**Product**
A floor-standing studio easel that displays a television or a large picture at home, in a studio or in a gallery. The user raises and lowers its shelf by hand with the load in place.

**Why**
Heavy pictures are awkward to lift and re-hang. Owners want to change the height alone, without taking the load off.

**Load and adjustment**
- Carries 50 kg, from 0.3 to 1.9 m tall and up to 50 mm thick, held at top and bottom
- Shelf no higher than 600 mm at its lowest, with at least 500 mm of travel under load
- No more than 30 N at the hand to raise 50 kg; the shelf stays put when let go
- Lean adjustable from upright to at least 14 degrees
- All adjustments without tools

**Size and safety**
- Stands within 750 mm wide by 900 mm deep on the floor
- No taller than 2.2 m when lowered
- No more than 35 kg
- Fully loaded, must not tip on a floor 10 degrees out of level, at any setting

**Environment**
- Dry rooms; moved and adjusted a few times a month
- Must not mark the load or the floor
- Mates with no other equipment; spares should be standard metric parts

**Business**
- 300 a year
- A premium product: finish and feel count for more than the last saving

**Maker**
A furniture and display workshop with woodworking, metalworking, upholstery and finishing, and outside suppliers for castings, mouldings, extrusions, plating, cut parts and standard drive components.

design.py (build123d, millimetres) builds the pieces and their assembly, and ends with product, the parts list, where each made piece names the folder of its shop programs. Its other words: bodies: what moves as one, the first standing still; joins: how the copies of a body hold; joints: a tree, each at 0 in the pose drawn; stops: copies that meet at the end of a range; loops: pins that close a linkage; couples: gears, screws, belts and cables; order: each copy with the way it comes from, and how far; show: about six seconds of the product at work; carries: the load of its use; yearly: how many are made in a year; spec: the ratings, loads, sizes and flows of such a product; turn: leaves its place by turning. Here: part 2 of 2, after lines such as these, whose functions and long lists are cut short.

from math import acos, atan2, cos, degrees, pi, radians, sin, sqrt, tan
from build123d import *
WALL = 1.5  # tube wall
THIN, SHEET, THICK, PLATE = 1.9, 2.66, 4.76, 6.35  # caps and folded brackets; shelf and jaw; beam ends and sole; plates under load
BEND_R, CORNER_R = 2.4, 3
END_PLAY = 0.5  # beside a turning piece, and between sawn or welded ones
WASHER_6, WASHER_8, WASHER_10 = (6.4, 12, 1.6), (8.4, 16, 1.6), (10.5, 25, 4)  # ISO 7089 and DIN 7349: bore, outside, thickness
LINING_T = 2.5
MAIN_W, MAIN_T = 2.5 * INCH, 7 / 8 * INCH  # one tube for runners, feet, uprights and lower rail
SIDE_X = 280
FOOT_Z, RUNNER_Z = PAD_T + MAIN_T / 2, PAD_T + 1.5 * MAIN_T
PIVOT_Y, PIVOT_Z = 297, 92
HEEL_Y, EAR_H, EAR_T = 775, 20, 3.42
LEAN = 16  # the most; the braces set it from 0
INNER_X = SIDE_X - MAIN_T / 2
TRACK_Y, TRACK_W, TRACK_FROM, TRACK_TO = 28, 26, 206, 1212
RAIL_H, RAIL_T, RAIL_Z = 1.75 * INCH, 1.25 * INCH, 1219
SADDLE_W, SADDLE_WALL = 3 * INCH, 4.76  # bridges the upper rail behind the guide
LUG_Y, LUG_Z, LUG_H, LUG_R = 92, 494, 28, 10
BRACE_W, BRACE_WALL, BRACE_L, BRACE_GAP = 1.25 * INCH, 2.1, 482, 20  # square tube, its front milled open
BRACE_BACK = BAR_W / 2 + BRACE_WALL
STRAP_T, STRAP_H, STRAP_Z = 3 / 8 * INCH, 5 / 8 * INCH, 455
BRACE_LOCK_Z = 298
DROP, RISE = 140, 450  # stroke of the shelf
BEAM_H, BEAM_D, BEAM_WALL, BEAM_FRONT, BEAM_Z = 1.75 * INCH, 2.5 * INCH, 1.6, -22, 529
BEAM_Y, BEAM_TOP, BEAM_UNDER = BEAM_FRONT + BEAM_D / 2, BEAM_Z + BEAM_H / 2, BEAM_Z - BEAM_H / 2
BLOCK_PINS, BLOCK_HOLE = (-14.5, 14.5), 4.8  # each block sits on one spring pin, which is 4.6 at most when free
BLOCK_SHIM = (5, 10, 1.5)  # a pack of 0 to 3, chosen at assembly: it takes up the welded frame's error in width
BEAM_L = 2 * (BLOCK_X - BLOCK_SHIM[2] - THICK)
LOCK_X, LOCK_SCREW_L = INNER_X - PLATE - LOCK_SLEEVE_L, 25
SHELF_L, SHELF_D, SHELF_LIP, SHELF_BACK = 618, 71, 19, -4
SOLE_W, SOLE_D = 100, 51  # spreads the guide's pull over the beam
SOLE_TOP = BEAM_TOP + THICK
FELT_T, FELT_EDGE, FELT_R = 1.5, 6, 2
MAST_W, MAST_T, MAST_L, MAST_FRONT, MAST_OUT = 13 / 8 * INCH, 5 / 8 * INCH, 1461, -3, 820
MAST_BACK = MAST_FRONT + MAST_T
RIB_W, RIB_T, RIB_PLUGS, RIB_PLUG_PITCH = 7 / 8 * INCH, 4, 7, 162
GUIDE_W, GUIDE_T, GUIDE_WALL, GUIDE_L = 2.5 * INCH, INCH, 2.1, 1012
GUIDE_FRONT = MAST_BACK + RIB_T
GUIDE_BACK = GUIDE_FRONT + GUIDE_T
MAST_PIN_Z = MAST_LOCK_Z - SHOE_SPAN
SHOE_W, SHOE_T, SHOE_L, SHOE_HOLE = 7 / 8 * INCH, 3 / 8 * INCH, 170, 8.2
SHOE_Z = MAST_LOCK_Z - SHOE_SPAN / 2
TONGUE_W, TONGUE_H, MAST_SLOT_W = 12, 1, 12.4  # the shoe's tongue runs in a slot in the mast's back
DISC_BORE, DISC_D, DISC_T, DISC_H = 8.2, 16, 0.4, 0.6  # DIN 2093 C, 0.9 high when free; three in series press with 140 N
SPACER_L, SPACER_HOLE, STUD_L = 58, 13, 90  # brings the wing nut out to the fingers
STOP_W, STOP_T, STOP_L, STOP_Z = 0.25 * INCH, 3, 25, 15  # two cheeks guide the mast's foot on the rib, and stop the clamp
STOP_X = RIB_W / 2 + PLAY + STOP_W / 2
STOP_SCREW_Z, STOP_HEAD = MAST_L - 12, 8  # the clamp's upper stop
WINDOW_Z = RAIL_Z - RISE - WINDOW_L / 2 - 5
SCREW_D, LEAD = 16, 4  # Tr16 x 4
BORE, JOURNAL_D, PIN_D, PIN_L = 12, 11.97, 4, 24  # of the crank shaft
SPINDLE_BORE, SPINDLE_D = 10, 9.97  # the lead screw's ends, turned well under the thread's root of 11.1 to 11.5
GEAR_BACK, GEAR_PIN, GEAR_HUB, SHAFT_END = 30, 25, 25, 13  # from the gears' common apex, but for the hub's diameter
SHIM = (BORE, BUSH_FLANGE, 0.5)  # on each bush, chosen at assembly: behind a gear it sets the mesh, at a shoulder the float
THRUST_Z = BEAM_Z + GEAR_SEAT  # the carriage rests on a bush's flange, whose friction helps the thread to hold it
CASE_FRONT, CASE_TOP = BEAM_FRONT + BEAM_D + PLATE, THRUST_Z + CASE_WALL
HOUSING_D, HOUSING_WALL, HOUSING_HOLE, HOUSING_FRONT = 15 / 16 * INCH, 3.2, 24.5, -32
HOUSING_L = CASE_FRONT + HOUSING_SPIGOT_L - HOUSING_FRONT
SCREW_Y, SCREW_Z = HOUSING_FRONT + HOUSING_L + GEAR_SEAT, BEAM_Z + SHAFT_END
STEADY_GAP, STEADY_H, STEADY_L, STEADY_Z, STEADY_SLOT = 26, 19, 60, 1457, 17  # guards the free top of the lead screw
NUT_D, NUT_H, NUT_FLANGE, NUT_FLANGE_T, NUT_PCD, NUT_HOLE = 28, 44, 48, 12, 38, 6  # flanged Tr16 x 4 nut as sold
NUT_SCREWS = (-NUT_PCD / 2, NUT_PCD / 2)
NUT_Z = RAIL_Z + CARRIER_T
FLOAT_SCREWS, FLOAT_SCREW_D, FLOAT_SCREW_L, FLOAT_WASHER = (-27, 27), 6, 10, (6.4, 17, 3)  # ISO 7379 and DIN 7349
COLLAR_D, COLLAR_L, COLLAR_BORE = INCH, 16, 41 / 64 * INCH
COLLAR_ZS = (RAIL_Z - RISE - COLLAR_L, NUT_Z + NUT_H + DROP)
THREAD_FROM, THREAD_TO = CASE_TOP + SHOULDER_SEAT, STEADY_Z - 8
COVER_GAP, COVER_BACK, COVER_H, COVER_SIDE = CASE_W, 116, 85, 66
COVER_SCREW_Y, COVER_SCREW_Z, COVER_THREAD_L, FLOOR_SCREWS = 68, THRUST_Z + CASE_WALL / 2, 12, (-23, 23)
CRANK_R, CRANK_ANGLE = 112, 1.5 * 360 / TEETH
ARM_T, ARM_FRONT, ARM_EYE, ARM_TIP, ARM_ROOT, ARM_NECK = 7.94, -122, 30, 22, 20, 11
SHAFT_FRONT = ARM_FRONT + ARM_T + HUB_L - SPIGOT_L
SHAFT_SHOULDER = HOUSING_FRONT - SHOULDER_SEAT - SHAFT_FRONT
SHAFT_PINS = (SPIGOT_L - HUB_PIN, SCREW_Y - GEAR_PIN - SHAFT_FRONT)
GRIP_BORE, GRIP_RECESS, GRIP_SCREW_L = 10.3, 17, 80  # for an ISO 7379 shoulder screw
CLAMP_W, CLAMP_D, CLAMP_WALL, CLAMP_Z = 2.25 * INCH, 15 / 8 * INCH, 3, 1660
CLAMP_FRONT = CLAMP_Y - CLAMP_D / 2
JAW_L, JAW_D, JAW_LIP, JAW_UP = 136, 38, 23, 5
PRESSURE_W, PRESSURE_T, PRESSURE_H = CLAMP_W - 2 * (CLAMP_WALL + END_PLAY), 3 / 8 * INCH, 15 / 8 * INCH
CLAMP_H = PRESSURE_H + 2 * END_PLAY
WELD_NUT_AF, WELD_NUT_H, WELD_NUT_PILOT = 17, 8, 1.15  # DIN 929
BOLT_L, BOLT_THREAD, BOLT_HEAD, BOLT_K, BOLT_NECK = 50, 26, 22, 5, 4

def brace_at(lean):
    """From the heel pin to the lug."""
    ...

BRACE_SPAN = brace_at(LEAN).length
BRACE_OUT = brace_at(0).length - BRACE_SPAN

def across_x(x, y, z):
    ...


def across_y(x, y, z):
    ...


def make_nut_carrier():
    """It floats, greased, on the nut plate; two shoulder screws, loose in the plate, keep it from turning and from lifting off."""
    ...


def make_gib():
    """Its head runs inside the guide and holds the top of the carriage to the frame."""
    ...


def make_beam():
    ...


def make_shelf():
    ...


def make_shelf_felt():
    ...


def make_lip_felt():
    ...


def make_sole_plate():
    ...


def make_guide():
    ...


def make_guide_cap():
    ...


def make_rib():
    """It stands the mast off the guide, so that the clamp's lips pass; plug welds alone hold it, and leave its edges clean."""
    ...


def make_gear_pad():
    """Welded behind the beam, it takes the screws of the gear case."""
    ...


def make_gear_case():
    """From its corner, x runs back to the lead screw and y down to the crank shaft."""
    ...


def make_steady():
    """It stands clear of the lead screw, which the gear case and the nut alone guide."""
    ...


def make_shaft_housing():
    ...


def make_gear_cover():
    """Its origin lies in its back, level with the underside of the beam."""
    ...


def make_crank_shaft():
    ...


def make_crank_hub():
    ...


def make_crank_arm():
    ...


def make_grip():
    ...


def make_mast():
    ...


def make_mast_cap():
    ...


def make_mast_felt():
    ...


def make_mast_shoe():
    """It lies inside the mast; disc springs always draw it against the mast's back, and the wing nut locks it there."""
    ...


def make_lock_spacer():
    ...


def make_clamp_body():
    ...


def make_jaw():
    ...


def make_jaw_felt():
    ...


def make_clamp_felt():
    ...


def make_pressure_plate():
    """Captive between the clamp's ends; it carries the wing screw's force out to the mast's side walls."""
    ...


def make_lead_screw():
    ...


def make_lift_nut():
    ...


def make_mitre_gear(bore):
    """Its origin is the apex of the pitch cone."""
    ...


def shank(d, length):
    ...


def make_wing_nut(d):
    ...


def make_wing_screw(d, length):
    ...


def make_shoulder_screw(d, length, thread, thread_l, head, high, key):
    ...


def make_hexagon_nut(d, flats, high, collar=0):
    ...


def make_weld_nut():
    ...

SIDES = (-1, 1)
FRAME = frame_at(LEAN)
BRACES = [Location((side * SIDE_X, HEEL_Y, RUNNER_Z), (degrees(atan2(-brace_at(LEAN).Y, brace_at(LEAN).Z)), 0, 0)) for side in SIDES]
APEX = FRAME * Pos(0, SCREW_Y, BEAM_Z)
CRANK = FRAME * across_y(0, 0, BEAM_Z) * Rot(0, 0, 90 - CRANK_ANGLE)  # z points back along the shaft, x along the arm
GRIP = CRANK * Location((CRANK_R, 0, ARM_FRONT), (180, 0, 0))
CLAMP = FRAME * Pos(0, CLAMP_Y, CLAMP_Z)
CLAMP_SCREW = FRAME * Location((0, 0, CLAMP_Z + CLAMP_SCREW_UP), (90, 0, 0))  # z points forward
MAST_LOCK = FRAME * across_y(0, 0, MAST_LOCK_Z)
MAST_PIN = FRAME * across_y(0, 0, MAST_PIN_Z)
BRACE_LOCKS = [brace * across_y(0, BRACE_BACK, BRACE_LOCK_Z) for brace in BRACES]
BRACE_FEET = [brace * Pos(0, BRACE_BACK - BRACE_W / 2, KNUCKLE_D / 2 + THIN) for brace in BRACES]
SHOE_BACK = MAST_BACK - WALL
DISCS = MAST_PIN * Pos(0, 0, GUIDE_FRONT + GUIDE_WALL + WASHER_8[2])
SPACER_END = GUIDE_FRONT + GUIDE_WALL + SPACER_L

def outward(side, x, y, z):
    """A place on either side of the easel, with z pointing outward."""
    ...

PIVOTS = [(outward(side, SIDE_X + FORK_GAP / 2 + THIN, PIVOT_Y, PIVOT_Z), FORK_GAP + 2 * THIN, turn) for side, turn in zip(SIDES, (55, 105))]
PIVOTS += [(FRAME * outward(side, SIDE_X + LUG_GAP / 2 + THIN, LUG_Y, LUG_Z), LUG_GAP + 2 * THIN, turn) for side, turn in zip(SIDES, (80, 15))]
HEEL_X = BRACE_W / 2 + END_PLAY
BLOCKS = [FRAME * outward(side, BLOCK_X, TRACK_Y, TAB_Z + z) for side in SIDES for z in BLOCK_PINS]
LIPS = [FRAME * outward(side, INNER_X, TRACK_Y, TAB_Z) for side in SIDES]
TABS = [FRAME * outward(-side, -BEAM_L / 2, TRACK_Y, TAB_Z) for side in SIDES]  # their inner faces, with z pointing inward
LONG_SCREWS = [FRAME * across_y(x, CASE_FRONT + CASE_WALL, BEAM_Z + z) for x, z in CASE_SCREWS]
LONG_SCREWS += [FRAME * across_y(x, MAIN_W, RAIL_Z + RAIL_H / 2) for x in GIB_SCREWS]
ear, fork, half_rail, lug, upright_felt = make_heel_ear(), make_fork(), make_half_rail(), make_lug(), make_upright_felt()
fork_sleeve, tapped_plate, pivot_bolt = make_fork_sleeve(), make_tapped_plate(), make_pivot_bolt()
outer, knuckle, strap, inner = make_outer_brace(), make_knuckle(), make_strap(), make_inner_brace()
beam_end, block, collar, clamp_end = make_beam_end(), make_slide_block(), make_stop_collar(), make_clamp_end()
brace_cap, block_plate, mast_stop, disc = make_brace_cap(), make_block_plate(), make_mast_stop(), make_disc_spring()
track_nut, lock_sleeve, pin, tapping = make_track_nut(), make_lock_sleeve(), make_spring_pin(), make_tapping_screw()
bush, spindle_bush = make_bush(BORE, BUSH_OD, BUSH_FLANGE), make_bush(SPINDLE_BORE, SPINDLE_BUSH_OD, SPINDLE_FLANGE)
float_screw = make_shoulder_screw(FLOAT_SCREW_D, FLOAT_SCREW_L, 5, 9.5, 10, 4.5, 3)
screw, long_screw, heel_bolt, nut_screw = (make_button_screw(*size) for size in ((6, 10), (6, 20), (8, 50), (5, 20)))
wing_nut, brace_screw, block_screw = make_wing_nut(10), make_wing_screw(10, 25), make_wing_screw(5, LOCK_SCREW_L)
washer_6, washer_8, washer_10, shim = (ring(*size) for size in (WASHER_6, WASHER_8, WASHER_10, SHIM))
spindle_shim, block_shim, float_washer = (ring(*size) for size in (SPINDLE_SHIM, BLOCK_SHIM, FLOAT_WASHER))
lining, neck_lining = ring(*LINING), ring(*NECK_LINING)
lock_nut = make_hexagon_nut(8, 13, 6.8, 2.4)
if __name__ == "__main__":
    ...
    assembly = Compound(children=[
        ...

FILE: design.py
        *[FRAME * Pos(side * SIDE_X, MAIN_W, LUG_Z) * lug for side in SIDES],  # Lug
        FRAME * Pos(0, SCREW_Y, RAIL_Z) * make_nut_carrier(),  # Nut carrier-1
        FRAME * Pos(0, SCREW_Y, NUT_Z) * make_lift_nut(),  # Lift nut-1

        *[FRAME * Pos(x, SCREW_Y, NUT_Z + NUT_FLANGE_T) * nut_screw for x in NUT_SCREWS],  # Nut screw
        *[FRAME * Pos(x, SCREW_Y, RAIL_Z - FLOAT_SCREW_L) * float_washer for x in FLOAT_SCREWS],  # Float washer
        *[FRAME * Location((x, SCREW_Y, RAIL_Z), (180, 0, 0)) * float_screw for x in FLOAT_SCREWS],  # Float screw
        FRAME * Location((0, MAIN_W - SADDLE_WALL, RAIL_Z), (0, 0, 180)) * make_gib(),  # Gib-1
        *[place * washer_6 for place in LONG_SCREWS],  # Washer M6
        *[place * Pos(0, 0, WASHER_6[2]) * long_screw for place in LONG_SCREWS],  # Long screw
        *[across_x(side * SIDE_X - MAIN_T / 2, PIVOT_Y, PIVOT_Z) * fork_sleeve for side in SIDES],  # Fork sleeve
        *[place * Pos(0, 0, THIN - width) * neck_lining for place, width, turn in PIVOTS],  # Neck washer
        *[place * Pos(0, 0, -THIN - LINING_T) * lining for place, width, turn in PIVOTS],  # Friction washer
        *[place * Location((0, 0, -width), (180, 0, 0)) * pivot_bolt for place, width, turn in PIVOTS],  # Pivot bolt
        *[place * washer_10 for place, width, turn in PIVOTS],  # Washer M10
        *[place * Location((0, 0, WASHER_10[2]), (0, 0, turn)) * wing_nut for place, width, turn in PIVOTS],  # Pivot wing nut

        *[place * outer for place in BRACE_FEET],  # Outer brace
        *[place * Pos(0, 0, z) * brace_cap for place in BRACE_FEET for z in (-THIN, BRACE_L)],  # Brace cap
        *[brace * across_x(-BRACE_W / 2, 0, 0) * knuckle for brace in BRACES],  # Knuckle
        *[brace * across_x(-BRACE_GAP / 2, BRACE_BACK - BRACE_W + STRAP_T / 2, STRAP_Z) * strap for brace in BRACES],  # Strap
        *[brace * Pos(0, 0, BRACE_SPAN) * inner for brace in BRACES],  # Inner brace
        *[place * lining for place in BRACE_LOCKS],  # Friction washer
        *[place * Pos(0, 0, LINING_T) * washer_10 for place in BRACE_LOCKS],  # Washer M10
        *[place * Location((0, 0, LINING_T + WASHER_10[2]), (0, 0, 15)) * brace_screw for place in BRACE_LOCKS],  # Brace screw
        *[outward(-side, HEEL_X + EAR_T - SIDE_X, HEEL_Y, RUNNER_Z) * heel_bolt for side in SIDES],  # Heel bolt
        *[outward(side, SIDE_X + HEEL_X + EAR_T, HEEL_Y, RUNNER_Z) * lock_nut for side in SIDES],  # Heel nut

        FRAME * across_x(-BEAM_L / 2, BEAM_Y, BEAM_Z) * make_beam(),  # Beam-1
        *[FRAME * across_x(x, BEAM_Y, BEAM_Z) * beam_end for x in (-BEAM_L / 2 - THICK, BEAM_L / 2)],  # Beam end
        *[place * block for place in BLOCKS],  # Slide block
        *[place * Pos(0, 0, -BLOCK_SHIM[2]) * block_shim for place in BLOCKS],  # Block shim
        *[place * Pos(0, 0, WALL) * track_nut for place in LIPS],  # Track nut
        *[place * Pos(0, 0, -PLATE) * block_plate for place in LIPS],  # Block plate
        *[place * Pos(0, 0, LOCK_X - INNER_X) * lock_sleeve for place in LIPS],  # Lock sleeve
        *[tab * Location((0, 0, BEAM_L / 2 - LOCK_X), (0, 0, 45 * side)) * block_screw for side, tab in zip(SIDES, TABS)],  # Block screw
        FRAME * Pos(0, SHELF_BACK, BEAM_TOP) * make_shelf(),  # Shelf-1
        FRAME * Pos(0, SHELF_BACK - SHELF_D / 2, BEAM_TOP + SHEET) * make_shelf_felt(),  # Shelf felt-1

        FRAME * across_y(0, SHELF_BACK - SHELF_D + SHEET, BEAM_TOP + (BEND_R + SHEET + SHELF_LIP) / 2) * make_lip_felt(),  # Lip felt-1
        FRAME * Pos(0, SHELF_BACK + SOLE_D / 2, BEAM_TOP) * make_sole_plate(),  # Sole plate-1
        FRAME * Pos(0, GUIDE_FRONT + GUIDE_T / 2, SOLE_TOP) * make_guide(),  # Guide-1
        FRAME * Pos(0, GUIDE_FRONT + GUIDE_T / 2, SOLE_TOP + GUIDE_L) * make_guide_cap(),  # Guide cap-1
        FRAME * Pos(0, MAST_BACK + RIB_T / 2, SOLE_TOP) * make_rib(),  # Rib-1
        FRAME * across_y(0, CASE_FRONT - PLATE, BEAM_Z) * make_gear_pad(),  # Gear pad-1
        FRAME * Location((0, CASE_FRONT, CASE_TOP), (-90, -90, 0)) * make_gear_case(),  # Gear case-1
        FRAME * across_y(0, GUIDE_BACK, STEADY_Z) * make_steady(),  # Steady-1
        FRAME * across_y(0, HOUSING_FRONT, BEAM_Z) * make_shaft_housing(),  # Shaft housing-1
        FRAME * Pos(0, COVER_BACK, BEAM_UNDER) * make_gear_cover(),  # Gear cover-1
        *[FRAME * outward(side, COVER_GAP / 2 + THIN, COVER_SCREW_Y, COVER_SCREW_Z) * screw for side in SIDES],  # Screw
        *[FRAME * Location((x, 0, BEAM_UNDER - THIN), (180, 0, 0)) * tapping for x in FLOOR_SCREWS],  # Tapping screw
        CRANK * Location((0, 0, HOUSING_FRONT), (180, 0, 0)) * bush,  # Bush-1
        CRANK * Pos(0, 0, HOUSING_FRONT + HOUSING_L) * bush,  # Bush-2
        FRAME * Location((0, SCREW_Y, THRUST_Z), (180, 0, 0)) * spindle_bush,  # Spindle bush-1
        FRAME * Pos(0, SCREW_Y, CASE_TOP) * spindle_bush,  # Spindle bush-2

        FRAME * Pos(0, SCREW_Y, SCREW_Z) * make_lead_screw(),  # Lead screw-1
        APEX * Pos(0, 0, GEAR_BACK) * spindle_shim,  # Spindle shim-1
        APEX * make_mitre_gear(SPINDLE_BORE),  # Spindle gear-1
        APEX * across_x(PIN_L / 2, 0, GEAR_PIN) * pin,  # Spring pin-1

        *[FRAME * Pos(0, SCREW_Y, z) * collar for z in COLLAR_ZS],  # Stop collar
        *[FRAME * across_x(PIN_L / 2, SCREW_Y, z + COLLAR_L / 2) * pin for z in COLLAR_ZS],  # Spring pin
        CRANK * Pos(0, 0, SHAFT_FRONT) * make_crank_shaft(),  # Crank shaft-1
        CRANK * Location((0, 0, SCREW_Y - GEAR_BACK), (180, 0, 0)) * shim,  # Shim-1
        CRANK * Location((0, 0, SCREW_Y), (180, 0, 0)) * make_mitre_gear(BORE),  # Mitre gear-1
        *[CRANK * across_x(PIN_L / 2, 0, SHAFT_FRONT + z) * pin for z in SHAFT_PINS],  # Spring pin
        *[tab * Pos(z, 0) * pin for tab in TABS for z in BLOCK_PINS],  # Spring pin
        FRAME * Pos(0, SCREW_Y, THREAD_FROM - SHIM[2]) * spindle_shim,  # Spindle shim-2
        CRANK * Pos(0, 0, SHAFT_FRONT + SHAFT_SHOULDER) * shim,  # Shim-2
        CRANK * Pos(0, 0, ARM_FRONT + ARM_T) * make_crank_hub(),  # Crank hub-1
        CRANK * Pos(0, 0, ARM_FRONT) * make_crank_arm(),  # Crank arm-1
        GRIP * Pos(0, 0, END_PLAY / 2) * make_grip(),  # Grip-1
        GRIP * make_shoulder_screw(10, GRIP_SCREW_L, 8, 13, 16, 7, 5),  # Grip screw-1
        CRANK * Pos(CRANK_R, 0, ARM_FRONT + ARM_T) * make_hexagon_nut(8, 13, 4),  # Grip nut-1

        FRAME * Pos(0, MAST_FRONT + MAST_T / 2, SOLE_TOP) * make_mast(),  # Mast-1
        FRAME * Pos(0, MAST_FRONT + MAST_T / 2, SOLE_TOP + MAST_L) * make_mast_cap(),  # Mast cap-1
        FRAME * Location((0, MAST_FRONT, SOLE_TOP + MAST_L / 2), (90, 0, 0)) * make_mast_felt(),  # Mast felt-1
        *[FRAME * Pos(side * STOP_X, MAST_BACK + STOP_T / 2, SOLE_TOP + STOP_Z) * mast_stop for side in SIDES],  # Mast stop
        FRAME * across_y(STOP_X, MAST_BACK, SOLE_TOP + STOP_SCREW_Z) * tapping,  # Tapping screw-3
        FRAME * Pos(0, SHOE_BACK, SHOE_Z) * make_mast_shoe(),  # Mast shoe-1
        MAST_PIN * Pos(0, 0, SHOE_BACK + TONGUE_H) * make_shoulder_screw(8, 10, 6, 11, 13, 5.5, 4),  # Shoe screw-1
        MAST_PIN * Pos(0, 0, GUIDE_FRONT + GUIDE_WALL) * washer_8,  # Washer M8-1
        *[DISCS * Location((0, 0, (k + k % 2) * DISC_H), (180 * k, 0, 0)) * disc for k in range(3)],  # Disc spring
        MAST_LOCK * Pos(0, 0, SPACER_END - SPACER_L) * make_lock_spacer(),  # Lock spacer-1
        MAST_LOCK * Pos(0, 0, SPACER_END) * washer_8,  # Washer M8-2
        MAST_LOCK * Pos(0, 0, SHOE_BACK + TONGUE_H - SHOE_T + STUD_L) * shank(8, STUD_L),  # Mast stud-1
        MAST_LOCK * Location((0, 0, SPACER_END + WASHER_8[2]), (0, 0, 15)) * make_wing_nut(8),  # Mast wing nut-1

        CLAMP * make_clamp_body(),  # Clamp body-1
        *[CLAMP * Pos(0, 0, z) * clamp_end for z in (-THIN, CLAMP_H)],  # Clamp end
        CLAMP * Location((0, -CLAMP_D / 2, JAW_UP), (0, 180, 0)) * make_jaw(),  # Jaw-1
        CLAMP * across_y(0, SHEET - JAW_D - CLAMP_D / 2, JAW_UP - (BEND_R + SHEET + JAW_LIP) / 2) * make_jaw_felt(),  # Jaw felt-1
        FRAME * Pos(0, (CLAMP_FRONT + MAST_FRONT) / 2, CLAMP_Z - THIN - FELT_T) * make_clamp_felt(),  # Clamp felt-1
        FRAME * Pos(0, MAST_FRONT - PRESSURE_T / 2, CLAMP_Z + END_PLAY) * make_pressure_plate(),  # Pressure plate-1
        CLAMP_SCREW * Pos(0, 0, -CLAMP_FRONT) * make_weld_nut(),  # Weld nut-1
        CLAMP_SCREW * Location((0, 0, PRESSURE_T - MAST_FRONT + 40), (0, 0, 30)) * make_wing_screw(10, 40),  # Clamp screw-1
    ])

PATINA = "#5e5f5b brushed steel"
BLACKENED = "blackened steel"


def made(name, material="mild steel S235", finish=PATINA):
    return {name: {"folder": name.lower().replace(" ", "_"), "material": material, "finish": finish}}


def bought(name, what, finish=PATINA, **more):
    return {name: {"bought": what, "finish": finish, **more}}


def threaded(male, d, pitch, z0, z1, material="mild steel"):
    return {"material": material, "threads": [{"male": male, "d": d, "pitch": pitch, "from": [0, 0, z0], "to": [0, 0, z1]}]}


def copies(name, *numbers):
    return [f"{name}-{n}" for n in numbers]


def ones(*names):
    return [f"{name}-1" for name in names]


def pairs(*names, first=1):
    return [copy for name in names for copy in copies(name, first, first + 1)]


def joined(how, first, *others):
    return [[first, other, how] for other in others]


def way(place, x=0, y=0, z=0):
    return list((place * Pos(x, y, z)).position - place.position)


def put(names, side, travel=60):
    return {"put": names if isinstance(names, list) else [names], "from": side, "travel": travel}


def group(name, first, *steps):
    return {"group": name, "steps": [{"put": [first]}, *steps]}


def pivot(n, side, outside, inward):
    """Its friction washers slip in from that side."""
    return [put([f"Neck washer-{n}", f"Friction washer-{n}"], side), put(f"Pivot bolt-{n}", inward),
            put(f"Washer M10-{n}", outside), put(f"Pivot wing nut-{n}", outside)]


def along_track(name, z, inward):
    """It enters the upright's track so far above its place."""
    return {"put": [name], "path": [way(FRAME, z=z), way(FRAME, x=60 * inward[0])]}


def joint(name, kind, on, place, **more):
    """A body of this name moves along or about the z axis of the place."""
    return {"name": name, "type": kind, "on": on, "moves": name, "at": list(place.position), "axis": way(place, z=1), **more}


LEFT, RIGHT, FORE, AFT, ABOVE, BELOW = [-1, 0, 0], [1, 0, 0], [0, -1, 0], [0, 1, 0], [0, 0, 1], [0, 0, -1]
FRONT, BACK, TOP, BOTTOM = way(FRAME, y=-1), way(FRAME, y=1), way(FRAME, z=1), way(FRAME, z=-1)
HANDS = [(1, "left", LEFT, RIGHT), (2, "right", RIGHT, LEFT)]  # copy number, name, outward, inward
SLACK = 180  # half a turn frees a lock
BRACES_FREE = {"left lock": SLACK, "right lock": SLACK}
SHELF_FREE = {"left shelf lock": SLACK, "right shelf lock": SLACK}
CLAMP_DOWN = SOLE_TOP + STOP_Z + STOP_L - CLAMP_Z
CLAMP_UP = SOLE_TOP + STOP_SCREW_Z - STOP_HEAD / 2 - CLAMP_Z - CLAMP_H
BRACE_SWING = brace_at(0).get_angle(brace_at(LEAN))
TURNS = [-360 * DROP / LEAD, 360 * RISE / LEAD]
LOAD = 500

product = {
    "name": "Studio easel",
    "yearly": 300,
    "pieces": {
        **made("Runner"), **made("Foot"), **made("Tube cap"), **made("Cross tube"), **made("Heel ear"), **made("Fork"),
        **made("Left upright"), **made("Right upright"), **made("Lower rail"), **made("Half rail"), **made("Saddle"),
        **made("Nut plate"), **made("Lug"), **made("Outer brace"), **made("Knuckle"), **made("Strap"), **made("Inner brace"),
        **made("Brace cap"), **made("Fork sleeve"),
        **made("Beam"), **made("Beam end"), **made("Shelf"), **made("Sole plate"), **made("Guide"), **made("Guide cap"),
        **made("Rib"), **made("Gear pad"), **made("Steady"), **made("Shaft housing"), **made("Gear cover"),
        **made("Crank hub"), **made("Crank arm"), **made("Mast"), **made("Mast cap"), **made("Mast stop"),
        **made("Lock spacer"), **made("Clamp body"), **made("Clamp end"), **made("Jaw"),
        **made("Stop collar", finish=BLACKENED), **made("Mast shoe", finish=BLACKENED), **made("Block plate", finish=BLACKENED),
        **made("Track nut", finish=BLACKENED), **made("Lock sleeve", finish=BLACKENED), **made("Nut carrier", finish=BLACKENED),
        **made("Crank shaft", "steel C45", BLACKENED),
        **made("Tapped plate", finish="steel"),
        **made("Gear case", "aluminium 6061-T6", "aluminium"),
        **made("Pressure plate", "brass C360", "brass"),
        **made("Gib", "acetal (POM)", "black plastic"),
        **made("Slide block", "acetal (POM)", "black plastic"),
        **made("Grip", "acetal (POM)", "black plastic"),
        **made("Floor pad", "rubber", "black rubber"),
        **made("Shelf felt", "felt", "dark grey felt"),
        **made("Jaw felt", "felt", "dark grey felt"),
        **made("Clamp felt", "felt", "dark grey felt"),
        **made("Lip felt", "felt", "dark grey felt"),
        **made("Mast felt", "felt", "dark grey felt"),
        **made("Upright felt", "felt", "dark grey felt"),
        **bought("Screw", "ISO7380 M6x10"),
        **bought("Long screw", "ISO7380 M6x20"),
        **bought("Nut screw", "ISO7380 M5x20"),
        **bought("Pivot bolt", "cup head bolt with short square neck ISO 8678 M10 x 50, 8.8",
                 **threaded(True, 10, 1.5, -BOLT_L, BOLT_THREAD - BOLT_L, "bolt steel 23MnB4")),
        **bought("Heel bolt", "ISO7380 M8x50"),
        **bought("Heel nut", "ISO7040 M8"),
        **bought("Tapping screw", "TAPPING 4.2x9.5"),
        **bought("Grip nut", "ISO4035 M8"),
        **bought("Mast stud", f"ROD M8x{STUD_L}"),
        **bought("Washer M6", "ISO7089 M6"),
        **bought("Washer M8", "ISO7089 M8"),
        **bought("Washer M10", "heavy washer DIN 7349 M10, 10.5 x 25 x 4", material="mild steel"),
        **bought("Friction washer", "friction washer 10.5 x 25 x 2.5, brake lining", "dark grey plastic", material="phenolic laminate"),
        **bought("Neck washer", "friction washer 15 x 28 x 2.5, brake lining", "dark grey plastic", material="phenolic laminate"),
        **bought("Disc spring", "disc spring 16 x 8.2 x 0.4, 0.9 high when free, fitted at 0.6", BLACKENED, material="spring steel"),
        **bought("Shim", "shim washer 12 x 24 x 0.5, hard steel", "bright steel", material="spring steel"),
        **bought("Spindle shim", "shim washer 10 x 22 x 0.5, hard steel", "bright steel", material="spring steel"),
        **bought("Block shim", "pack of shim rings 5 x 10, 1.5 thick, steel, DIN 988", BLACKENED, material="mild steel"),
        **bought("Float washer", "heavy washer DIN 7349 M6, 6.4 x 17 x 3", material="mild steel"),
        **bought("Pivot wing nut", "wing nut M10, German form, span 51, steel", **threaded(False, 10, 1.5, 0, 12)),
        **bought("Mast wing nut", "wing nut M8, German form, span 39, steel", **threaded(False, 8, 1.25, 0, 10)),
        **bought("Brace screw", "wing screw M10 x 25, DIN 316, steel", **threaded(True, 10, 1.5, -25, 0)),
        **bought("Clamp screw", "wing screw M10 x 40, DIN 316, steel", **threaded(True, 10, 1.5, -40, 0)),
        **bought("Block screw", "wing screw M5 x 25, DIN 316, steel", **threaded(True, 5, 0.8, -LOCK_SCREW_L, 0)),
        **bought("Weld nut", "hexagon weld nut DIN 929 M10, plain steel", **threaded(False, 10, 1.5, -WELD_NUT_PILOT, WELD_NUT_H)),
        **bought("Grip screw", "shoulder screw 10 x 80, M8, ISO 7379, 12.9", **threaded(True, 8, 1.25, -2.8, -13, "alloy steel 12.9")),
        **bought("Shoe screw", "shoulder screw 8 x 10, M6, ISO 7379, 12.9", BLACKENED,
                 **threaded(True, 6, 1, -2.5, -11, "alloy steel 12.9")),
        **bought("Float screw", "shoulder screw 6 x 10, M5, ISO 7379, 12.9", BLACKENED,
                 **threaded(True, 5, 0.8, -2.4, -9.5, "alloy steel 12.9")),
        **bought("Lead screw", "rolled trapezoidal lead screw Tr16x4, cut to length, ends machined", "bright steel",
                 **threaded(True, SCREW_D, LEAD, THREAD_FROM - SCREW_Z, THREAD_TO - SCREW_Z, "steel C45")),
        **bought("Lift nut", "flanged trapezoidal nut Tr16x4, 28 x 44, flange 48, bronze", "bronze",
                 **threaded(False, SCREW_D, LEAD, 0, NUT_H, "phosphor bronze")),
        **bought("Mitre gear", "mitre bevel gear, module 2, 16 teeth, bore 12, teeth hardened", "bright steel", material="steel C45"),
        **bought("Spindle gear", "mitre bevel gear, module 2, 16 teeth, bore 10, teeth hardened", "bright steel", material="steel C45"),
        **bought("Spindle bush", "flanged sintered bush 10 x 16 x 8, flange 22 x 3", "bronze", material="sintered bronze SINT-A50, oil-soaked"),
        **bought("Bush", "flanged sintered bush 12 x 18 x 8, flange 24 x 3", "bronze", material="sintered bronze SINT-A50, oil-soaked"),
        **bought("Spring pin", "slotted spring pin ISO 8752 4 x 24, heavy duty, 11.24 kN", BLACKENED, material="spring steel"),
    },
    "bodies": {
        "base": copies("Runner", 1, 2),
        "frame": ones("Left upright", "Right upright", "Lower rail", "Saddle", "Nut plate", "Nut carrier", "Lift nut", "Gib")
        + pairs("Fork sleeve", "Half rail", "Lug", "Nut screw", "Float screw", "Float washer", "Upright felt")
        + copies("Tube cap", 13, 14) + copies("Long screw", 5, 6) + copies("Washer M6", 5, 6)
        + pairs("Pivot bolt", "Neck washer", "Friction washer", "Washer M10", "Pivot wing nut", first=3),
        **{f"{hand} brace": [f"Outer brace-{n}", f"Knuckle-{n}", f"Strap-{n}", *copies("Brace cap", 2 * n - 1, 2 * n)] for n, hand, _, _ in HANDS},
        **{f"{hand} bar": [f"Inner brace-{n}", f"Friction washer-{n + 4}", f"Washer M10-{n + 4}"] for n, hand, _, _ in HANDS},
        **{f"{hand} lock": [f"Brace screw-{n}"] for n, hand, _, _ in HANDS},
        "carriage": ones("Beam", "Shelf", "Shelf felt", "Guide", "Guide cap", "Rib", "Gear pad", "Gear case", "Steady", "Shaft housing",
                         "Gear cover", "Sole plate", "Mast shoe", "Shoe screw", "Mast stud", "Lock spacer", "Lip felt")
        + pairs("Beam end", "Track nut", "Block plate", "Lock sleeve", "Tapping screw", "Washer M8", "Bush", "Spindle bush")
        + copies("Slide block", 1, 2, 3, 4) + copies("Block shim", 1, 2, 3, 4) + copies("Screw", 5, 6)
        + copies("Long screw", 1, 2, 3, 4) + copies("Washer M6", 1, 2, 3, 4) + copies("Spring pin", 6, 7, 8, 9) + copies("Disc spring", 1, 2, 3),
        **{f"{hand} shelf lock": [f"Block screw-{n}"] for n, hand, _, _ in HANDS},
        "spindle": ones("Lead screw", "Spindle gear") + pairs("Spindle shim", "Stop collar") + copies("Spring pin", 1, 2, 3),
        "crank": ones("Crank shaft", "Crank hub", "Crank arm", "Grip screw", "Grip nut", "Mitre gear") + pairs("Shim") + copies("Spring pin", 4, 5),
        "grip": ones("Grip"),
        "mast": ones("Mast", "Mast cap", "Mast felt") + pairs("Mast stop") + ["Tapping screw-3"],
        "mast lock": ones("Mast wing nut"),
        "clamp": ones("Clamp body", "Jaw", "Jaw felt", "Clamp felt", "Pressure plate", "Weld nut") + copies("Clamp end", 1, 2),
        "clamp lock": ones("Clamp screw"),
    },

    # Welds are TIG, in fixtures that locate drilled pieces by their holes; those on caps and sleeves, and the plug welds of the rib
    # and the tapped plates, are dressed flush. The screws of gear case, lift nut, carrier and shoe, and the mast stud, take threadlocker.
    "joins": [
        *[j for n in (1, 2) for j in joined("weld", f"Runner-{n}", *copies("Cross tube", 1, 2), *copies("Foot", 2 * n - 1, 2 * n),
                                            *copies("Tube cap", 2 * n - 1, 2 * n))],
        *[j for n in (1, 2, 3, 4) for j in joined("weld", f"Foot-{n}", *copies("Tube cap", 2 * n + 3, 2 * n + 4))],
        *[[f"Foot-{n}", f"Floor pad-{n}", "glue"] for n in (1, 2, 3, 4)],
        *[j for n in (1, 2) for j in joined("weld", f"Tube cap-{2 * n}", *copies("Heel ear", 2 * n - 1, 2 * n))],
        *[[f"Runner-{n}", f"Tapped plate-{n}", "weld"] for n in (1, 2)],
        *[j for n, hand, _, _ in HANDS for j in joined("weld", f"{hand.title()} upright-1", "Lower rail-1", f"Half rail-{n}",
                                                       f"Lug-{n}", f"Tube cap-{n + 12}", f"Fork sleeve-{n}")],
        *joined("weld", "Saddle-1", "Nut plate-1", *copies("Half rail", 1, 2)),
        *[j for n in (1, 2) for j in joined("weld", f"Outer brace-{n}", f"Strap-{n}", *copies("Brace cap", 2 * n - 1, 2 * n))],
        *[[f"Brace cap-{2 * n - 1}", f"Knuckle-{n}", "weld"] for n in (1, 2)],
        *joined("weld", "Beam-1", *ones("Shelf", "Sole plate", "Gear pad"), *copies("Beam end", 1, 2)),
        *joined("weld", "Guide-1", *ones("Sole plate", "Guide cap", "Rib", "Steady")),
        *joined("weld", "Clamp body-1", *ones("Jaw", "Weld nut"), *copies("Clamp end", 1, 2)),
        *joined("weld", "Mast-1", "Mast cap-1", *pairs("Mast stop")), ["Shelf-1", "Sole plate-1", "weld"], ["Crank arm-1", "Crank hub-1", "weld"],
        ["Shelf-1", "Shelf felt-1", "glue"], ["Jaw-1", "Jaw felt-1", "glue"], ["Clamp end-1", "Clamp felt-1", "glue"],
        ["Shelf-1", "Lip felt-1", "glue"], ["Mast-1", "Mast felt-1", "glue"],
        *[[f"{hand.title()} upright-1", f"Upright felt-{n}", "glue"] for n, hand, _, _ in HANDS],
        *joined("press", "Shaft housing-1", *copies("Bush", 1, 2)), *joined("press", "Gear case-1", "Shaft housing-1", *pairs("Spindle bush")),
        *[j for n in (1, 2) for j in joined("press", f"Beam end-{n}", *copies("Spring pin", 2 * n + 4, 2 * n + 5))],
        *joined("press", "Lead screw-1", *copies("Spring pin", 1, 2, 3)), *joined("press", "Crank shaft-1", *copies("Spring pin", 4, 5)),
        *[[f"Spring pin-{n}", hub, "press"]
          for n, hub in enumerate(["Spindle gear-1", "Stop collar-1", "Stop collar-2", "Crank hub-1", "Mitre gear-1"], 1)],
    ],
    "joints": [
        joint("frame", "hinge", "base", across_x(0, PIVOT_Y, PIVOT_Z), range=[0, LEAN], after=BRACES_FREE,
              holds_by=["Friction washer-1", "Left upright-1"]),
        *[j for (n, hand, _, _), brace, lock in zip(HANDS, BRACES, BRACE_LOCKS) for j in (
            joint(f"{hand} brace", "hinge", "base", brace * across_x(0, 0, 0), range=[0, BRACE_SWING], after=BRACES_FREE),
            joint(f"{hand} bar", "slide", f"{hand} brace", brace * Pos(0, 0, BRACE_LOCK_Z), range=[0, BRACE_OUT], after=BRACES_FREE,
                  holds_by=[f"Friction washer-{n + 4}", f"Outer brace-{n}"]),
            joint(f"{hand} lock", "screw", f"{hand} bar", lock, pitch=1.5, range=[0, 360 * 10], comes_out=True))],
        joint("carriage", "slide", "frame", FRAME * Pos(0, TRACK_Y, BEAM_Z), range=[-DROP, RISE], after=SHELF_FREE),
        *[joint(f"{hand} shelf lock", "screw", "carriage", tab, pitch=0.8, range=[0, 360 * 11], comes_out=True)
          for (_, hand, _, _), tab in zip(HANDS, TABS)],
        joint("spindle", "hinge", "carriage", APEX, range=TURNS, after=SHELF_FREE),
        joint("crank", "hinge", "carriage", CRANK, range=TURNS, after=SHELF_FREE),
        joint("grip", "hinge", "crank", GRIP),
        joint("mast", "slide", "carriage", FRAME * Pos(0, MAST_BACK, MAST_PIN_Z), range=[0, MAST_OUT], after={"mast lock": SLACK},
              holds_by=["Mast shoe-1", "Mast-1"]),
        joint("mast lock", "screw", "carriage", MAST_LOCK * Pos(0, 0, SPACER_END), pitch=1.25, range=[0, 360 * 13], comes_out=True),
        joint("clamp", "slide", "mast", CLAMP, range=[CLAMP_DOWN, CLAMP_UP], after={"clamp lock": SLACK},
              holds_by=["Pressure plate-1", "Mast-1"]),
        joint("clamp lock", "screw", "clamp", CLAMP_SCREW * Pos(0, 0, -CLAMP_FRONT), pitch=1.5, range=[0, 360 * 21], comes_out=True),
    ],
    "loops": [{"between": [f"{hand} bar", "frame"], "at": list((brace * Pos(0, 0, BRACE_SPAN)).position), "axis": RIGHT}
              for (_, hand, _, _), brace in zip(HANDS, BRACES)],
    "couples": [
        {"follows": "spindle", "drive": "crank", "ratio": 1, "between": ones("Spindle gear", "Mitre gear")},
        {"follows": "carriage", "drive": "spindle", "ratio": LEAD / 360, "between": ["Lift nut-1", "Lead screw-1"]},
    ],
    "stops": [
        *[{"joint": f"{hand} bar", "at": end, "between": [f"Brace screw-{n}", f"Outer brace-{n}"]}
          for n, hand, _, _ in HANDS for end in (0, BRACE_OUT)],
        {"joint": "carriage", "at": -DROP, "between": ["Stop collar-2", "Lift nut-1"]},
        {"joint": "carriage", "at": RISE, "between": ["Stop collar-1", "Nut carrier-1"]},
        {"joint": "mast", "at": 0, "between": ["Mast-1", "Sole plate-1"]},
        {"joint": "mast", "at": MAST_OUT, "between": ["Mast-1", "Mast shoe-1"]},
        {"joint": "clamp", "at": CLAMP_DOWN, "between": ["Clamp body-1", "Mast stop-1"]},
        {"joint": "clamp", "at": CLAMP_UP, "between": ["Clamp body-1", "Tapping screw-3"]},
    ],
    # Each weldment is lacquered before anything is glued, pressed or screwed to it; the clamp with its pressure plate inside.
    # The shelf is first wound to the top empty, so that the floating nut finds its place on the lead screw.
    "order": [
        *[group(f"foot {n}", f"Foot-{n}", put(f"Tube cap-{2 * n + 3}", FORE), put(f"Tube cap-{2 * n + 4}", AFT)) for n in (1, 2, 3, 4)],
        {"put": ["Runner-1"]}, put(copies("Cross tube", 1, 2), RIGHT), put("Runner-2", RIGHT), put(copies("Tapped plate", 1, 2), FORE, 340),
        put(copies("Tube cap", 1, 3), FORE), put(copies("Tube cap", 2, 4), AFT), put(copies("Heel ear", 1, 2, 3, 4), AFT),
        *[put(f"@foot {n}", BELOW) for n in (1, 2, 3, 4)], put(copies("Floor pad", 1, 2, 3, 4), BELOW),
        put(copies("Fork", 1, 2), ABOVE), put(copies("Screw", 1, 2, 3, 4), ABOVE, 80),

        group("mast", "Mast-1", put("Mast cap-1", TOP), put(pairs("Mast stop"), BACK), put("Mast felt-1", FRONT),
              {"put": ["Mast shoe-1"], "path": [way(FRAME, y=-2 * TONGUE_H), way(FRAME, z=-MAST_L)]}),
        group("clamp", "Clamp body-1", put("Clamp end-1", BOTTOM), put("Weld nut-1", FRONT), put("Jaw-1", FRONT),
              put("Pressure plate-1", TOP), put("Clamp end-2", TOP), put(ones("Jaw felt", "Clamp felt"), BOTTOM), put("Clamp screw-1", FRONT)),
        group("guide", "Guide-1", put("Guide cap-1", TOP), put("Rib-1", FRONT), put("Steady-1", BACK)),
        group("carriage", "Beam-1", put("Beam end-1", LEFT), put("Beam end-2", RIGHT), put("Gear pad-1", BACK),
              put("Shelf-1", TOP), put("Sole plate-1", TOP), put("@guide", TOP), put(ones("Shelf felt", "Lip felt"), TOP),
              {"put": ["Gib-1"], "path": [way(FRAME, z=WINDOW_Z - RAIL_Z - RAIL_H / 2), way(FRAME, y=60)]},
              put("@mast", TOP, 1100), put("Washer M8-1", BACK), *[put(f"Disc spring-{n}", BACK) for n in (1, 2, 3)], put("Shoe screw-1", BACK)),
        group("lead screw", "Lead screw-1", put("Lift nut-1", TOP, 260), put("Nut carrier-1", BOTTOM, 720), put(pairs("Nut screw"), TOP),
              put("Stop collar-1", BOTTOM, 260), put("Stop collar-2", TOP, 80), put(copies("Spring pin", 2, 3), RIGHT),
              put("Spindle shim-2", BOTTOM)),
        group("drive", "Gear case-1", put("Shaft housing-1", FRONT), put("Bush-1", FRONT), put("Bush-2", BACK), put("Spindle bush-1", BOTTOM),
              put("Spindle bush-2", TOP), put("@lead screw", TOP), put("Spindle shim-1", BOTTOM, 90), put("Spindle gear-1", BOTTOM),
              put("Spring pin-1", RIGHT), put("Shim-1", BOTTOM), put("Mitre gear-1", BOTTOM), put("Shim-2", FRONT),
              put("Crank shaft-1", FRONT, 160), put("Spring pin-5", way(CRANK, x=1))),
        group("crank", "Crank arm-1", put("Crank hub-1", BACK), put("Grip-1", FRONT), put("Grip screw-1", FRONT, 110), put("Grip nut-1", BACK)),
        group("frame", "Saddle-1", put("Half rail-1", LEFT), put("Half rail-2", RIGHT), put("Nut plate-1", BOTTOM),
              put("Left upright-1", LEFT), put("Lower rail-1", RIGHT), put("Right upright-1", RIGHT),
              put(copies("Tube cap", 13, 14), TOP), put(pairs("Lug"), BACK), put("Fork sleeve-1", LEFT), put("Fork sleeve-2", RIGHT),
              put(pairs("Upright felt"), FRONT),
              put("@carriage", FRONT, 160), put(copies("Washer M6", 5, 6), BACK), put(copies("Long screw", 5, 6), BACK),
              *[step for (n, _, _, inward), lips in zip(HANDS, LIPS) for step in (
                  {**along_track(f"Track nut-{n}", -70, inward), "turn": {"at": list(lips.position), "axis": inward, "angle": 90}},
                  put(f"Block plate-{n}", BOTTOM), put(f"Lock sleeve-{n}", inward), put(f"Block screw-{n}", inward),
                  along_track(f"Slide block-{2 * n - 1}", -70, inward), along_track(f"Slide block-{2 * n}", 70, inward),
                  put(copies("Block shim", 2 * n - 1, 2 * n), BACK), put(copies("Spring pin", 2 * n + 4, 2 * n + 5), inward))],
              put("@drive", BACK, 240), put(copies("Washer M6", 1, 2, 3, 4), BACK), put(copies("Long screw", 1, 2, 3, 4), BACK, 80),
              put(pairs("Float washer"), BOTTOM), put(pairs("Float screw"), BOTTOM), put("@crank", FRONT), put("Spring pin-4", way(CRANK, x=-1)),
              put("Gear cover-1", BACK, 150), put("Screw-5", LEFT), put("Screw-6", RIGHT),
              put(pairs("Tapping screw"), BOTTOM), put("Mast stud-1", BACK, 140), put("Lock spacer-1", BACK, 130),
              put("Washer M8-2", BACK), put("Mast wing nut-1", BACK), put("@clamp", TOP, 400), put("Tapping screw-3", BACK)),
        put("@frame", TOP, 100),
        *[step for (n, hand, outside, inward), brace in zip(HANDS, BRACES) for step in (
            *pivot(n, FORE, outside, inward),
            group(f"{hand} brace", f"Outer brace-{n}", put(f"Brace cap-{2 * n - 1}", way(brace, z=-1)), put(f"Brace cap-{2 * n}", way(brace, z=1)),
                  put(f"Knuckle-{n}", way(brace, z=-1)), put(f"Strap-{n}", way(brace, y=-1)),
                  put(f"Inner brace-{n}", way(brace, z=1), 260), put(f"Friction washer-{n + 4}", way(brace, y=1)),
                  put(f"Washer M10-{n + 4}", way(brace, y=1)), put(f"Brace screw-{n}", way(brace, y=1))),
            put(f"@{hand} brace", AFT, 100), put(f"Heel bolt-{n}", inward), put(f"Heel nut-{n}", outside), *pivot(n + 2, BACK, outside, inward))],
    ],
    "show": [
        {"move": {"clamp lock": SLACK, **BRACES_FREE}, "seconds": 0.5},
        {"move": {"clamp": -400, "left bar": 80}, "seconds": 1.5},
        {"move": {"clamp lock": 0, "left lock": 0, "right lock": 0, **SHELF_FREE}, "seconds": 0.5},
        {"move": {"crank": 360 * 75}, "seconds": 3, "steady": True},
        {"move": {"mast lock": SLACK, "left shelf lock": 0, "right shelf lock": 0}, "seconds": 0.3},
        {"move": {"mast": 450}, "seconds": 1},
        {"move": {"mast lock": 0}, "seconds": 0.3},
    ],
    "carries": [{"on": ["Shelf-1"], "newtons": LOAD}],
    "spec": {"work": [{"drive": "crank", "by": "hand", "out": "carriage", "travel": DROP + RISE, "newtons": LOAD}],
             "grams": 29000},
}
